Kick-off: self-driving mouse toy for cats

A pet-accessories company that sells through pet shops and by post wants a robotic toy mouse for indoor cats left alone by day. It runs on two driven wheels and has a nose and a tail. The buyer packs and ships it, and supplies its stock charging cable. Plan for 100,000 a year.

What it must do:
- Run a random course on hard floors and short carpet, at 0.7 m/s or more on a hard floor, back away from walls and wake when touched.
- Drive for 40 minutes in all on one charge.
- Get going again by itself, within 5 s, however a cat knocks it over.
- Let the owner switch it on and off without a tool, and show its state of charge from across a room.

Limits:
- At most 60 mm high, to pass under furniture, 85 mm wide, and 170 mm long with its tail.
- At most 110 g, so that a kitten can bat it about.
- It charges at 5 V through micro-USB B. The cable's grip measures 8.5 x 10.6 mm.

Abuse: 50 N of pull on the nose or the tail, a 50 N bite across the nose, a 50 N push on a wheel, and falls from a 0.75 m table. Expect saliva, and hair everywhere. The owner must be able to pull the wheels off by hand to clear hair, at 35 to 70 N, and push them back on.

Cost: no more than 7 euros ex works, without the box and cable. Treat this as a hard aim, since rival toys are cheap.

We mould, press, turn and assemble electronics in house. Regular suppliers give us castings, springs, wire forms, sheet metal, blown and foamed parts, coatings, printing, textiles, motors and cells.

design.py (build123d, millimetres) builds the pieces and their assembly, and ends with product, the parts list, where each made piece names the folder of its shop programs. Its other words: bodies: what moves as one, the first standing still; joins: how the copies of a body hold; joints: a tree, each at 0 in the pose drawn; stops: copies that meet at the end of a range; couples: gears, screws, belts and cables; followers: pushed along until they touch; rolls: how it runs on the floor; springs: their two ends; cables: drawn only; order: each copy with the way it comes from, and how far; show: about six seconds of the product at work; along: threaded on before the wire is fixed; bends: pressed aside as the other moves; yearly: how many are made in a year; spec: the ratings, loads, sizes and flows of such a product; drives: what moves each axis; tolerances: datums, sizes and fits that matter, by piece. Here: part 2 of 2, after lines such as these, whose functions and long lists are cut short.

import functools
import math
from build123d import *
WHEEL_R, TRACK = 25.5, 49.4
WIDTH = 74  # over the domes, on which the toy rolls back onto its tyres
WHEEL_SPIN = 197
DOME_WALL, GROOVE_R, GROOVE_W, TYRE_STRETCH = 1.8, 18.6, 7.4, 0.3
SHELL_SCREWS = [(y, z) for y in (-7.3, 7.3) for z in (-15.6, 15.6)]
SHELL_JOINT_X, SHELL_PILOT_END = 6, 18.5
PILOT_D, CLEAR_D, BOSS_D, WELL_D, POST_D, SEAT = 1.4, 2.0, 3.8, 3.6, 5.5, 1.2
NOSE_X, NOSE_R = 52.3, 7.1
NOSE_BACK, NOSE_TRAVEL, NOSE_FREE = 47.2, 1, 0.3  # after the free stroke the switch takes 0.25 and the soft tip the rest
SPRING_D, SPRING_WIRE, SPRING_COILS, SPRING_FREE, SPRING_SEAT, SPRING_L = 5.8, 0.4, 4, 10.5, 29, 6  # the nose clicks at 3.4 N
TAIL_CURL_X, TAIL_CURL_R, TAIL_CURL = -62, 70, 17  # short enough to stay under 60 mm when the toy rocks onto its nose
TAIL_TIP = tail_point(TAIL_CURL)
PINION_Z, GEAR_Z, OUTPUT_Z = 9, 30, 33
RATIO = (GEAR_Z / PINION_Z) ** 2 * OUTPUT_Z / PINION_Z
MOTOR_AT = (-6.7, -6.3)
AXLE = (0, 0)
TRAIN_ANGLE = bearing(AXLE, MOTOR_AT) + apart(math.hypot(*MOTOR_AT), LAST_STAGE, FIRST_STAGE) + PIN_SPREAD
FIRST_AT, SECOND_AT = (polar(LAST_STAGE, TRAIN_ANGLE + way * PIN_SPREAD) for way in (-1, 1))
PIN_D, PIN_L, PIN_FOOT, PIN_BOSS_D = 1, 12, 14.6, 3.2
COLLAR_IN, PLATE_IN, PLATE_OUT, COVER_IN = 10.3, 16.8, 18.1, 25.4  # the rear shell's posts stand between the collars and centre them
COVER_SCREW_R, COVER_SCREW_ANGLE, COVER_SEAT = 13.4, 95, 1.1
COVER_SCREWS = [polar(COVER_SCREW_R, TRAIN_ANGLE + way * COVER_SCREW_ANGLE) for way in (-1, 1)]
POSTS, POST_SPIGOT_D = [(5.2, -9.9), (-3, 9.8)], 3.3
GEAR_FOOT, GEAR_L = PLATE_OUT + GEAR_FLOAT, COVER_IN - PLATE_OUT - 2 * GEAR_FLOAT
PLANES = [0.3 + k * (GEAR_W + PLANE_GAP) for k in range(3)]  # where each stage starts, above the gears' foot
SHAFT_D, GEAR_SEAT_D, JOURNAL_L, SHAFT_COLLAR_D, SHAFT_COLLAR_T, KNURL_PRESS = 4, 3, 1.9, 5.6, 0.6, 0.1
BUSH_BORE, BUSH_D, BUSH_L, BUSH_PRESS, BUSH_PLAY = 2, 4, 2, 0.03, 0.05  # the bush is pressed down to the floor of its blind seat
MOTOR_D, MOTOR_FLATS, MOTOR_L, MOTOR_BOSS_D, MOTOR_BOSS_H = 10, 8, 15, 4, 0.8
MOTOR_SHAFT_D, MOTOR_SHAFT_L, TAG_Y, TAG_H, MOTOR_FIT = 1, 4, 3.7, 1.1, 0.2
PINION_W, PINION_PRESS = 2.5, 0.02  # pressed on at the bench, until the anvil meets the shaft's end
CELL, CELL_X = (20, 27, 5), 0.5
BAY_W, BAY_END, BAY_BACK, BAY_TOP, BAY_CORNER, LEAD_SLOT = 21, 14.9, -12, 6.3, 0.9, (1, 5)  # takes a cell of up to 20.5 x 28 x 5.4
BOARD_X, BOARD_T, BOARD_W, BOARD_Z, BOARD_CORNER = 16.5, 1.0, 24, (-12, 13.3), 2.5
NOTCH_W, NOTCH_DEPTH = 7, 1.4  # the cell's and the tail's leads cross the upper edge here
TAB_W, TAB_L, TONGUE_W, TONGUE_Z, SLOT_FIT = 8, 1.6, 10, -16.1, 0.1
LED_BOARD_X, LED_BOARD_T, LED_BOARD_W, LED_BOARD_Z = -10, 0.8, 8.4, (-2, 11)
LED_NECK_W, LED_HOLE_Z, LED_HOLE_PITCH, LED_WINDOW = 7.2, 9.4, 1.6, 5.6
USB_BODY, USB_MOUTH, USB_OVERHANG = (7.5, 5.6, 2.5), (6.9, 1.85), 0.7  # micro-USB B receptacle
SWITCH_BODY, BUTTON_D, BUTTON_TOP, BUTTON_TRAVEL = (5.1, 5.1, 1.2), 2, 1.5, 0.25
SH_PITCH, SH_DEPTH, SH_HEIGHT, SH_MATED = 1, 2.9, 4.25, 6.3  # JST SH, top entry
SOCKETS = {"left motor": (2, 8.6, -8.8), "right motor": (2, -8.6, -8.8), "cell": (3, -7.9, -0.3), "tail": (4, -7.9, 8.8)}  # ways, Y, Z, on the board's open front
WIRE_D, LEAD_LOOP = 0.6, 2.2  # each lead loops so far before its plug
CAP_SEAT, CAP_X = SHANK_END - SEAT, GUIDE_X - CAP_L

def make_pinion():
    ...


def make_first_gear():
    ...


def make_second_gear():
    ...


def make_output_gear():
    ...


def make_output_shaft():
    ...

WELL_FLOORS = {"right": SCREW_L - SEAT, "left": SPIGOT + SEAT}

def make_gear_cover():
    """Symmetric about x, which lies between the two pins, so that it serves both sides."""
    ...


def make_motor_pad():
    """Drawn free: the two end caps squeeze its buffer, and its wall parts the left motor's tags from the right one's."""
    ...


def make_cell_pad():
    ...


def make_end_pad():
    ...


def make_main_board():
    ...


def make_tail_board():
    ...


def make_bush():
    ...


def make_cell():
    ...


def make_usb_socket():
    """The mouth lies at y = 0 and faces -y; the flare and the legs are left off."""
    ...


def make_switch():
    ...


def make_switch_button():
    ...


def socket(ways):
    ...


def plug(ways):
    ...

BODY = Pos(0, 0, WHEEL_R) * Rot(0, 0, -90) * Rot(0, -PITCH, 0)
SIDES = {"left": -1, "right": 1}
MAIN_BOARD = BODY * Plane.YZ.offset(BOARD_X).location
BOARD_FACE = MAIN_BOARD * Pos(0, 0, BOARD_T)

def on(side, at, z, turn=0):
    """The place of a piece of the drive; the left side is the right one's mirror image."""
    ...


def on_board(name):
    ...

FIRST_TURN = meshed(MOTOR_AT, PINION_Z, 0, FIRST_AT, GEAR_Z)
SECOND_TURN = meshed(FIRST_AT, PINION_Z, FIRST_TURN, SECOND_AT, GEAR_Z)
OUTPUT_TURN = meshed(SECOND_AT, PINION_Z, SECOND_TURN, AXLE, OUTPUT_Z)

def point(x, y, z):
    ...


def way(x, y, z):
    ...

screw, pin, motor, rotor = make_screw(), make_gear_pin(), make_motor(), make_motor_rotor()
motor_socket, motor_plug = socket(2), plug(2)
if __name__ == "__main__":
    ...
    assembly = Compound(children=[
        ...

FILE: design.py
        *[on(side, AXLE, COVER_IN, TRAIN_ANGLE) * make_gear_cover() for side in SIDES],  # Gear cover
        *[on(side, MOTOR_AT, PLATE_IN) * motor for side in SIDES],  # Motor
        *[on(side, MOTOR_AT, PLATE_IN) * rotor for side in SIDES],  # Motor rotor
        *[on(side, MOTOR_AT, PLATE_IN + MOTOR_SHAFT_L - PINION_W) * make_pinion() for side in SIDES],  # Pinion
        *[on(side, FIRST_AT, GEAR_FOOT + PLANES[0], FIRST_TURN) * make_first_gear() for side in SIDES],  # First gear
        *[on(side, SECOND_AT, GEAR_FOOT + PLANES[1], SECOND_TURN) * make_second_gear() for side in SIDES],  # Second gear
        *[on(side, AXLE, GEAR_FOOT + GEAR_L - SHAFT_COLLAR_T, OUTPUT_TURN) * Rot(180, 0, 0) * make_output_gear() for side in SIDES],  # Output gear
        *[on(side, AXLE, GEAR_FOOT, -WHEEL_SPIN) * make_output_shaft() for side in SIDES],  # Output shaft
        *[on(side, at, PIN_FOOT) * pin for side in SIDES for at in (FIRST_AT, SECOND_AT)],  # Gear pin
        *[on(side, AXLE, PLATE_OUT - BUSH_L) * make_bush() for side in SIDES],  # Bush
        on("left", MOTOR_AT, 0) * make_motor_pad(),  # Motor pad-1
        BODY * Pos(CELL_X, 0, 0) * make_cell(),  # Cell-1
        BODY * Pos(CELL_X, 0, CELL[2]) * make_cell_pad(),  # Cell pad-1
        *[on(side, (CELL_X, CELL[2] / 2), CELL[1] / 2) * make_end_pad() for side in SIDES],  # End pad
        MAIN_BOARD * make_main_board(),  # Main board-1
        BODY * Plane((LED_BOARD_X, 0, 0), (0, -1, 0), (-1, 0, 0)).location * make_tail_board(),  # Tail board-1
        BOARD_FACE * Pos(0, TONGUE_Z - USB_OVERHANG) * make_usb_socket(),  # USB socket-1
        BOARD_FACE * make_switch(),  # Nose switch-1
        BOARD_FACE * make_switch_button(),  # Switch button-1
        *[on_board(f"{side} motor") * motor_socket for side in SIDES],  # Motor socket
        *[on_board(f"{side} motor") * motor_plug for side in SIDES],  # Motor plug
        on_board("cell") * socket(3),  # Cell socket-1
        on_board("cell") * plug(3),  # Cell plug-1
        on_board("tail") * socket(4),  # Tail socket-1
        on_board("tail") * plug(4),  # Tail plug-1
        *[on("left", at, WELL_FLOORS["left"]) * screw for at in POSTS],  # Screw
        *[on(side, at, COVER_IN + COVER_SEAT) * screw for side in SIDES for at in COVER_SCREWS],  # Screw
        *[BODY * Pos(SHELL_JOINT_X - SEAT, *at) * Rot(0, -90, 0) * screw for at in SHELL_SCREWS],  # Screw
        BODY * Pos(CAP_SEAT, 0, 0) * Rot(0, -90, 0) * screw,  # Screw-11
    ])


def lead(*stations):
    """A wire through (place, direction) stations of the body's frame."""
    return [["body", point(*at), way(*Vector(heading).normalized())] for at, heading in stations]


PLUG_X = BOARD_X + BOARD_T + SH_MATED
NOTCH_Z = BOARD_Z[1] - NOTCH_DEPTH + WIRE_D


def into_plug(name, k, rising, aside=0):
    """The loop by which wire k turns back into that plug; it leaves the slack to plug it in once the chassis is shut."""
    ways, y, z = SOCKETS[name]
    y += SH_PITCH * (k - (ways - 1) / 2)
    return ((PLUG_X + LEAD_LOOP, y + aside, z - rising * 2), (0, -0.4 * aside, rising)), ((PLUG_X, y, z), (-1, 0, 0))


def motor_lead(side, k):
    """From the upper (0) or lower tag, over the chassis's post and under the board's edge."""
    out, under = -SIDES[side], BOARD_Z[0] - WIRE_D - 0.1
    y, z, lane = out * (PLATE_IN - MOTOR_L - 0.7), MOTOR_AT[1] + (TAG_Y, -TAG_Y)[k], out * (7.6 - 0.8 * k)
    past = [((-1, y, z - 0.3), (1, 0.1 * out, -0.1)), ((6, out * 5, -4.2), (1, 0.6 * out, -0.2))] if k == 0 else [((-1.2, y, -8.4), (0.8, 0.1 * out, 0.6)), ((6, out * 3.6, -5.6), (1, 0.5 * out, 0))]
    return lead(((MOTOR_AT[0] + 0.7, y, z), (1, 0, 0)), *past, ((12, lane - out * 0.4, -9), (0.6, 0.1 * out, -0.8)), ((BOARD_X, lane, under), (1, 0, 0)), ((PLUG_X, lane, under), (1, 0, 0)),
                *into_plug(f"{side} motor", (1 - k, k)[out < 0], 1, -out * 0.7))


def cell_lead(k):
    """Up through the bay's roof, through the board's notch and down past the plunger."""
    x, lane = sum(LEAD_SLOT) / 2 + 0.8 * (k - 1), 0.8 + 0.8 * k
    return lead(((x, CELL[1] / 2 - 1.5, CELL[2]), (0, 0, 1)), ((x, 9, 9.6), (0, -1, 0.2)), ((9, lane + 1, NOTCH_Z - 1), (1, -0.4, 0.2)), ((BOARD_X + BOARD_T, lane, NOTCH_Z), (1, 0, 0)),
                ((PLUG_X, lane - 4, 8.5), (0.55, -0.5, -0.65)), *into_plug("cell", k, -1, 0.5))


def tail_lead(k):
    """Over the chassis's upper post and through the board's notch."""
    y, lane = k - 1.5, 0.8 * k - 2.8
    return lead(((LED_BOARD_X, LED_HOLE_PITCH * y, LED_HOLE_Z), (1, 0, 0)), ((-6.7, 1.3 * y, 11.6), (0.55, 0, 0.85)), ((-3, y, 13.5), (1, -0.1, 0)),
                ((BOARD_X + BOARD_T, lane, NOTCH_Z), (1, -0.2, 0)), ((PLUG_X, lane - 4, NOTCH_Z + 0.2), (1, -0.6, 0)), *into_plug("tail", k, -1, 0.8))


WHITE, GREEN = "#f4f3ef plastic", "#9aa81e rubber"
MOTOR = "DC motor M20 with knurled shaft, 3.7 V, 15000 rpm, 0.9 mN m and 0.5 A at stall"
SWITCH = "tactile switch TS-1187A, 1.6 N"
TRAIN = [("wheel", AXLE, TRACK / 2), ("second gear", SECOND_AT, GEAR_FOOT + GEAR_L / 2), ("first gear", FIRST_AT, GEAR_FOOT + GEAR_L / 2), ("rotor", MOTOR_AT, PLATE_IN)]
UNITS = [(side, n, way(0, -SIDES[side], 0)) for n, side in enumerate(SIDES, 1)]
AHEAD, ASTERN, LEFT = way(1, 0, 0), way(-1, 0, 0), way(0, 1, 0)

product = {
    "name": "Robotic mouse cat toy",
    "yearly": 100000,
    "pieces": {
        "Front shell": {"folder": "front_shell", "material": "ABS", "finish": WHITE},
        "Rear shell": {"folder": "rear_shell", "material": "ABS", "finish": WHITE},
        "Nose ball": {"folder": "nose_ball", "material": "TPU", "finish": GREEN},
        "Plunger": {"folder": "plunger", "material": "ABS", "finish": WHITE},
        "Plunger cap": {"folder": "plunger_cap", "material": "ABS", "finish": WHITE},
        "Plunger tip": {"folder": "plunger_tip", "material": "TPE", "finish": "grey rubber"},
        "Nose spring": {"folder": "nose_spring", "material": "stainless steel 304", "finish": "stainless steel"},
        "Tail": {"folder": "tail", "material": "TPU", "finish": "translucent white plastic"},  # Shore D 55, modulus 100 MPa or more: it props the body against the motors' reaction at a wall
        "Balance weight": {"folder": "balance_weight", "material": "zinc", "finish": "zinc"},
        "Wheel": {"folder": "wheel", "material": "ABS", "finish": WHITE},
        "Tyre": {"folder": "tyre", "material": "TPE", "finish": GREEN},
        "Left chassis": {"folder": "left_chassis", "material": "ABS", "finish": WHITE},
        "Right chassis": {"folder": "right_chassis", "material": "ABS", "finish": WHITE},
        "Gear cover": {"folder": "gear_cover", "material": "acetal (POM)", "finish": WHITE},
        "Pinion": {"folder": "pinion", "material": "acetal (POM)", "finish": "white plastic"},
        "First gear": {"folder": "first_gear", "material": "PA6", "finish": "#d9cfa8 plastic"},
        "Second gear": {"folder": "second_gear", "material": "acetal (POM)", "finish": "white plastic"},
        "Output gear": {"folder": "output_gear", "material": "PA6", "finish": "#d9cfa8 plastic"},
        "Output shaft": {"folder": "output_shaft", "material": "cold-heading steel C10C", "finish": "nickel"},
        "Motor pad": {"folder": "motor_pad", "material": "TPE", "finish": "grey rubber"},
        "Cell pad": {"folder": "cell_pad", "material": "foam", "finish": "black foam"},
        "End pad": {"folder": "end_pad", "material": "foam", "finish": "black foam"},
        "Main board": {"folder": "main_board", "material": "FR4", "finish": "green plastic"},
        "Tail board": {"folder": "tail_board", "material": "FR4", "finish": "green plastic"},
        "Motor": {"bought": MOTOR, "material": "steel", "finish": "zinc steel", "grams": 4},
        "Motor rotor": {"bought": MOTOR, "material": "steel", "finish": "steel", "grams": 0.1},
        "Cell": {"bought": "lithium-polymer cell 502025, 3.7 V 200 mAh, 5 C, with protection board and 10k thermistor", "finish": "aluminium", "grams": 4.8},
        "USB socket": {"bought": "micro-USB B socket Molex 105017-0001, 5 V", "material": "steel", "finish": "nickel", "grams": 0.25},
        "Nose switch": {"bought": SWITCH, "finish": "stainless steel", "grams": 0.08},
        "Switch button": {"bought": SWITCH, "finish": "brass", "grams": 0.02},
        **{f"{name} socket": {"bought": f"JST SH socket BM0{ways}B-SRSS-TB, 1 A", "finish": "#e8e0c8 plastic", "grams": 0.03 * ways} for name, ways in (("Motor", 2), ("Cell", 3), ("Tail", 4))},
        **{f"{name} plug": {"bought": f"JST SH plug SHR-0{ways}V-S-B, 1 A", "finish": "white plastic", "grams": 0.02 * ways} for name, ways in (("Motor", 2), ("Cell", 3), ("Tail", 4))},
        "Bush": {"bought": "oil-filled sintered bronze bush 2 x 4 x 2", "material": "sintered bronze", "finish": "bronze", "grams": 0.13},
        "Gear pin": {"bought": "ISO2338 1x12"},
        "Screw": {"bought": "TAPPING 1.7x6"},
    },
    # The seats of the gear pins and the bush set the gears' centres, and are held closer than the rest of the moulding
    "tolerances": {f"{side.title()} chassis": {"features": [
        *[{"at": [x, hand * y, PLATE_IN], "size": [-0.03, 0.03]} for x, y in (FIRST_AT, SECOND_AT)],
        {"at": [*AXLE, PLATE_OUT - BUSH_L / 2], "size": [-0.04, BUSH_PRESS]}]} for side, hand in SIDES.items()},
    "bodies": {
        "body": ["Front shell-1"],
        **{f"{side} {name}": [f"{piece}-{n}" for piece in pieces] for side, n, _ in UNITS for name, pieces in (
            ("wheel", ("Output shaft", "Output gear", "Wheel", "Tyre")), ("second gear", ("Second gear",)), ("first gear", ("First gear",)), ("rotor", ("Motor rotor", "Pinion")))},
        "nose": ["Plunger-1", "Plunger cap-1", "Screw-11", "Plunger tip-1", "Nose ball-1"],
        "button": ["Switch button-1"],
    },
    "joins": [
        *[[f"{a}-{n}", f"{b}-{n}", how] for _, n, _ in UNITS for a, b, how in (
            ("Pinion", "Motor rotor", "press"),  # on a knurl
            ("Output gear", "Output shaft", "press"),  # on a knurl, up to the collar
            ("Wheel", "Output shaft", "snap"),  # pulls off by hand, to clear hair
            ("Tyre", "Wheel", "snap"))],  # stretched into the rim's groove
        *[[part, f"{side.title()} chassis-1", "press"] for side, n, _ in UNITS for part in (f"Motor-{n}", f"Bush-{n}", f"Gear pin-{2 * n - 1}", f"Gear pin-{2 * n}")],
        *[[part, "Main board-1", "solder"] for part in ("USB socket-1", "Nose switch-1", "Motor socket-1", "Motor socket-2", "Cell socket-1", "Tail socket-1")],
        # The plugs hold by their friction lock, and pull out by hand
        *[[f"{name} plug-{n}", f"{name} socket-{n}", "press"] for name, n in (("Motor", 1), ("Motor", 2), ("Cell", 1), ("Tail", 1))],
        ["Nose ball-1", "Plunger-1", "overmould"],
        ["Plunger tip-1", "Plunger cap-1", "press"],  # the switch keeps it from coming off
        ["Tail-1", "Rear shell-1", "press"],  # its flange, squeezed under the weight, takes the pull
        *[[pad, "Cell-1", "glue"] for pad in ("Cell pad-1", "End pad-1", "End pad-2")],  # self-adhesive
    ],
    "joints": [
        *[{"name": f"{side} {name}", "type": "hinge", "on": "body", "moves": f"{side} {name}", "at": list(on(side, at, z).position), "axis": LEFT} for side in SIDES for name, at, z in TRAIN],
        {"name": "nose", "type": "slide", "on": "body", "moves": "nose", "at": point(SPRING_SEAT + SPRING_L, 0, 0), "axis": ASTERN, "range": [0, NOSE_TRAVEL]},
        {"name": "button", "type": "slide", "on": "body", "moves": "button", "at": point(BOARD_X + BOARD_T + 1, 0, 0), "axis": ASTERN, "range": [0, BUTTON_TRAVEL]},
    ],
    "stops": [
        {"joint": "nose", "at": 0, "between": ["Plunger cap-1", "Front shell-1"]},
        {"joint": "nose", "at": NOSE_TRAVEL, "between": ["Plunger-1", "Front shell-1"]},
    ],
    "followers": [{"joint": "button", "between": ["Switch button-1", "Plunger tip-1"], "toward": -1}],
    "bends": [["Plunger tip-1", "Switch button-1"], ["Plunger tip-1", "Nose switch-1"]],
    "springs": [{"copy": "Nose spring-1", "from": ["body", point(SPRING_SEAT, 0, 0)], "to": ["nose", point(SPRING_SEAT + SPRING_L, 0, 0)]}],
    "couples": [
        {"follows": f"{side} {fast}", "drive": f"{side} {slow}", "ratio": -count / PINION_Z, "between": [f"{pinion}-{n}", f"{gear}-{n}"]}
        for side, n, _ in UNITS for fast, slow, count, pinion, gear in (
            ("second gear", "wheel", OUTPUT_Z, "Second gear", "Output gear"), ("first gear", "second gear", GEAR_Z, "First gear", "Second gear"), ("rotor", "first gear", GEAR_Z, "Pinion", "First gear"))
    ],
    # 0.18 mN m at 0.13 A and 0.74 at 0.42 A, stalled behind the bridge, through 40.7:1 at 70%; 15000 rpm unloaded gives 368 at the wheel, or 0.98 m/s
    "drives": [{"joint": f"{side} wheel", "by": [f"Motor-{n}", f"Motor rotor-{n}"], "rated": 0.005, "peak": 0.02, "speed": round(15000 * 6 / RATIO)} for side, n, _ in UNITS],
    "rolls": {"along": [0, -1, 0], "wheels": [[f"{side} wheel", f"Tyre-{n}"] for side, n, _ in UNITS]},
    # VBUS: 5 V, 0.2 A, from the USB socket to the charger U1, which reads the cell's thermistor.
    # VBAT: 3.2 to 4.2 V, 0.2 A mean and 0.93 A peak, from the protected cell by its three-wire lead and 1 A plug; feeds the bridge U4 and the tail's LEDs.
    # +3V0: 3 V, 5 mA, from the regulator U2 to the controller U3.
    # Motors: each on one half of U4, limited to 0.45 A by its shunt, through a two-wire lead of 30 AWG and a 1 A plug, with 100 nF across its socket.
    # At a wall the tyres slip at 0.2 A, which U3 reads on the shunts.
    # Tail board: three LEDs, 20 mA in all, switched low by U3 through the four-wire lead.
    # Nose switch and vibration switch: on the main board, to inputs of U3. The nose is the stop button: held for 3 s, it puts U4 to sleep.
    "cables": [
        *[{"d": WIRE_D, "finish": f"{colour} plastic", "through": motor_lead(side, k)} for side in SIDES for k, colour in enumerate(("red", "black"))],
        *[{"d": WIRE_D, "finish": f"{colour} plastic", "through": cell_lead(k)} for k, colour in enumerate(("red", "black", "yellow"))],
        *[{"d": WIRE_D, "finish": f"{colour} plastic", "through": tail_lead(k)} for k, colour in enumerate(("white", "red", "green", "blue"))],
    ],
    "order": [
        *[{"group": f"{side} shaft", "steps": [{"put": [f"Output shaft-{n}"]}, {"put": [f"Output gear-{n}"], "from": [-v for v in out], "travel": 12}]} for side, n, out in UNITS],
        *[{"group": f"{side} wheel", "steps": [{"put": [f"Wheel-{n}"]}, {"put": [f"Tyre-{n}"], "from": out, "travel": 20}]} for side, n, out in UNITS],
        # Each motor gets its lead, with the plug on it, and its pinion at the bench
        *[{"group": f"{side} motor", "steps": [{"put": [f"Motor-{n}", f"Motor rotor-{n}"]}, {"put": [f"Pinion-{n}"], "from": out, "travel": 5}]} for side, n, out in UNITS],
        *[{"group": f"{side} half", "steps": [
            {"put": [f"{side.title()} chassis-1"]},
            {"put": [f"Gear pin-{2 * n - 1}", f"Gear pin-{2 * n}", f"Bush-{n}"], "from": out, "travel": 14},
            {"put": [f"@{side} motor"], "from": [-v for v in out], "travel": 24}]} for side, n, out in UNITS],
        {"group": "main board", "steps": [
            {"put": ["Main board-1"]},
            {"put": ["USB socket-1"], "from": AHEAD, "travel": 5},
            {"put": ["Nose switch-1", "Switch button-1"], "from": AHEAD, "travel": 5},
            {"put": ["Motor socket-1", "Motor socket-2", "Cell socket-1", "Tail socket-1"], "from": AHEAD, "travel": 5}]},
        {"group": "cell", "steps": [
            {"put": ["Cell-1"]},
            {"put": ["Cell pad-1"], "from": way(0, 0, 1), "travel": 5},
            *[{"put": [f"End pad-{n}"], "from": out, "travel": 5} for _, n, out in UNITS]]},
        {"group": "plunger", "steps": [
            {"put": ["Plunger-1"]},
            {"put": ["Nose ball-1"], "from": AHEAD, "travel": 10},
            {"put": ["Nose spring-1"], "from": ASTERN, "travel": 12}]},
        {"group": "front", "steps": [
            {"put": ["Front shell-1"]},
            {"put": ["@plunger"], "from": AHEAD, "travel": 25},
            *[{"put": [copy], "from": ASTERN, "travel": 42} for copy in ("Plunger cap-1", "Screw-11", "Plunger tip-1")]]},
        {"group": "rear", "steps": [
            {"put": ["Rear shell-1"]},
            {"put": ["Tail-1"], "path": [way(45, 0, 0), way(20, 0, -TAIL_TIP[2]), way(28, 0, 0)]},
            {"put": ["Balance weight-1"], "from": AHEAD, "travel": 26}]},
        {"put": ["@right half"]},
        {"put": ["Motor pad-1"], "from": LEFT, "travel": 6},
        {"put": ["Tail board-1"], "from": LEFT, "travel": 8},
        {"put": ["@cell"], "from": LEFT, "travel": 20},
        {"put": ["@main board"], "from": LEFT, "travel": 30},
        {"put": ["@left half"], "from": LEFT, "travel": 20},
        {"put": ["Screw-1", "Screw-2"], "from": LEFT, "travel": 32},
        # The leads hang free while the chassis is shut; then they are laid round the board's edges and plugged in, the cell last
        {"put": ["Motor plug-1", "Motor plug-2", "Tail plug-1"], "from": AHEAD, "travel": 4},
        {"put": ["Cell plug-1"], "from": AHEAD, "travel": 4},
        *[step for side, n, out in UNITS for step in (
            {"put": [f"First gear-{n}"], "from": out, "travel": 12},
            {"put": [f"Second gear-{n}"], "from": out, "travel": 12},
            {"put": [f"@{side} shaft"], "from": out, "travel": 15},
            {"put": [f"Gear cover-{n}"], "from": out, "travel": 12},
            {"put": [f"Screw-{2 * n + 1}", f"Screw-{2 * n + 2}"], "from": out, "travel": 16})],
        {"put": ["@front"], "from": AHEAD, "travel": 32},
        {"put": ["@rear"], "from": ASTERN, "travel": 26},
        {"put": [f"Screw-{k}" for k in range(7, 11)], "from": ASTERN, "travel": 36},
        *[{"put": [f"@{side} wheel"], "from": out, "travel": 18} for side, n, out in UNITS],
    ],
    "show": [
        {"move": {"nose": NOSE_TRAVEL}, "seconds": 0.6},
        {"light": True, "seconds": 0.5},
        {"move": {"nose": 0}, "seconds": 0.3},
        {"move": {"roll": 240}, "seconds": 1.8},
        {"move": {"roll": 80}, "seconds": 1.2},
        {"move": {"roll": 320}, "seconds": 1.6},
    ],
    "spec": {"size": [None, WIDTH, 2 * WHEEL_R], "grams": 95, "volts": 3.7, "watts": 0.75, "run_hours": 0.67,
             "loads": [*[{"on": "Nose ball-1", "newtons": 50, "way": bite, "at": point(NOSE_X, 0, 0)} for bite in (AHEAD, LEFT)],
                       {"on": "Tail-1", "newtons": 50, "way": ASTERN, "at": point(TAIL_CURL_X, 0, 0)},
                       {"on": "Wheel-1", "newtons": 50, "way": [0, 0, 1], "at": [TRACK / 2, 0, WHEEL_R - GROOVE_R]}]},
}
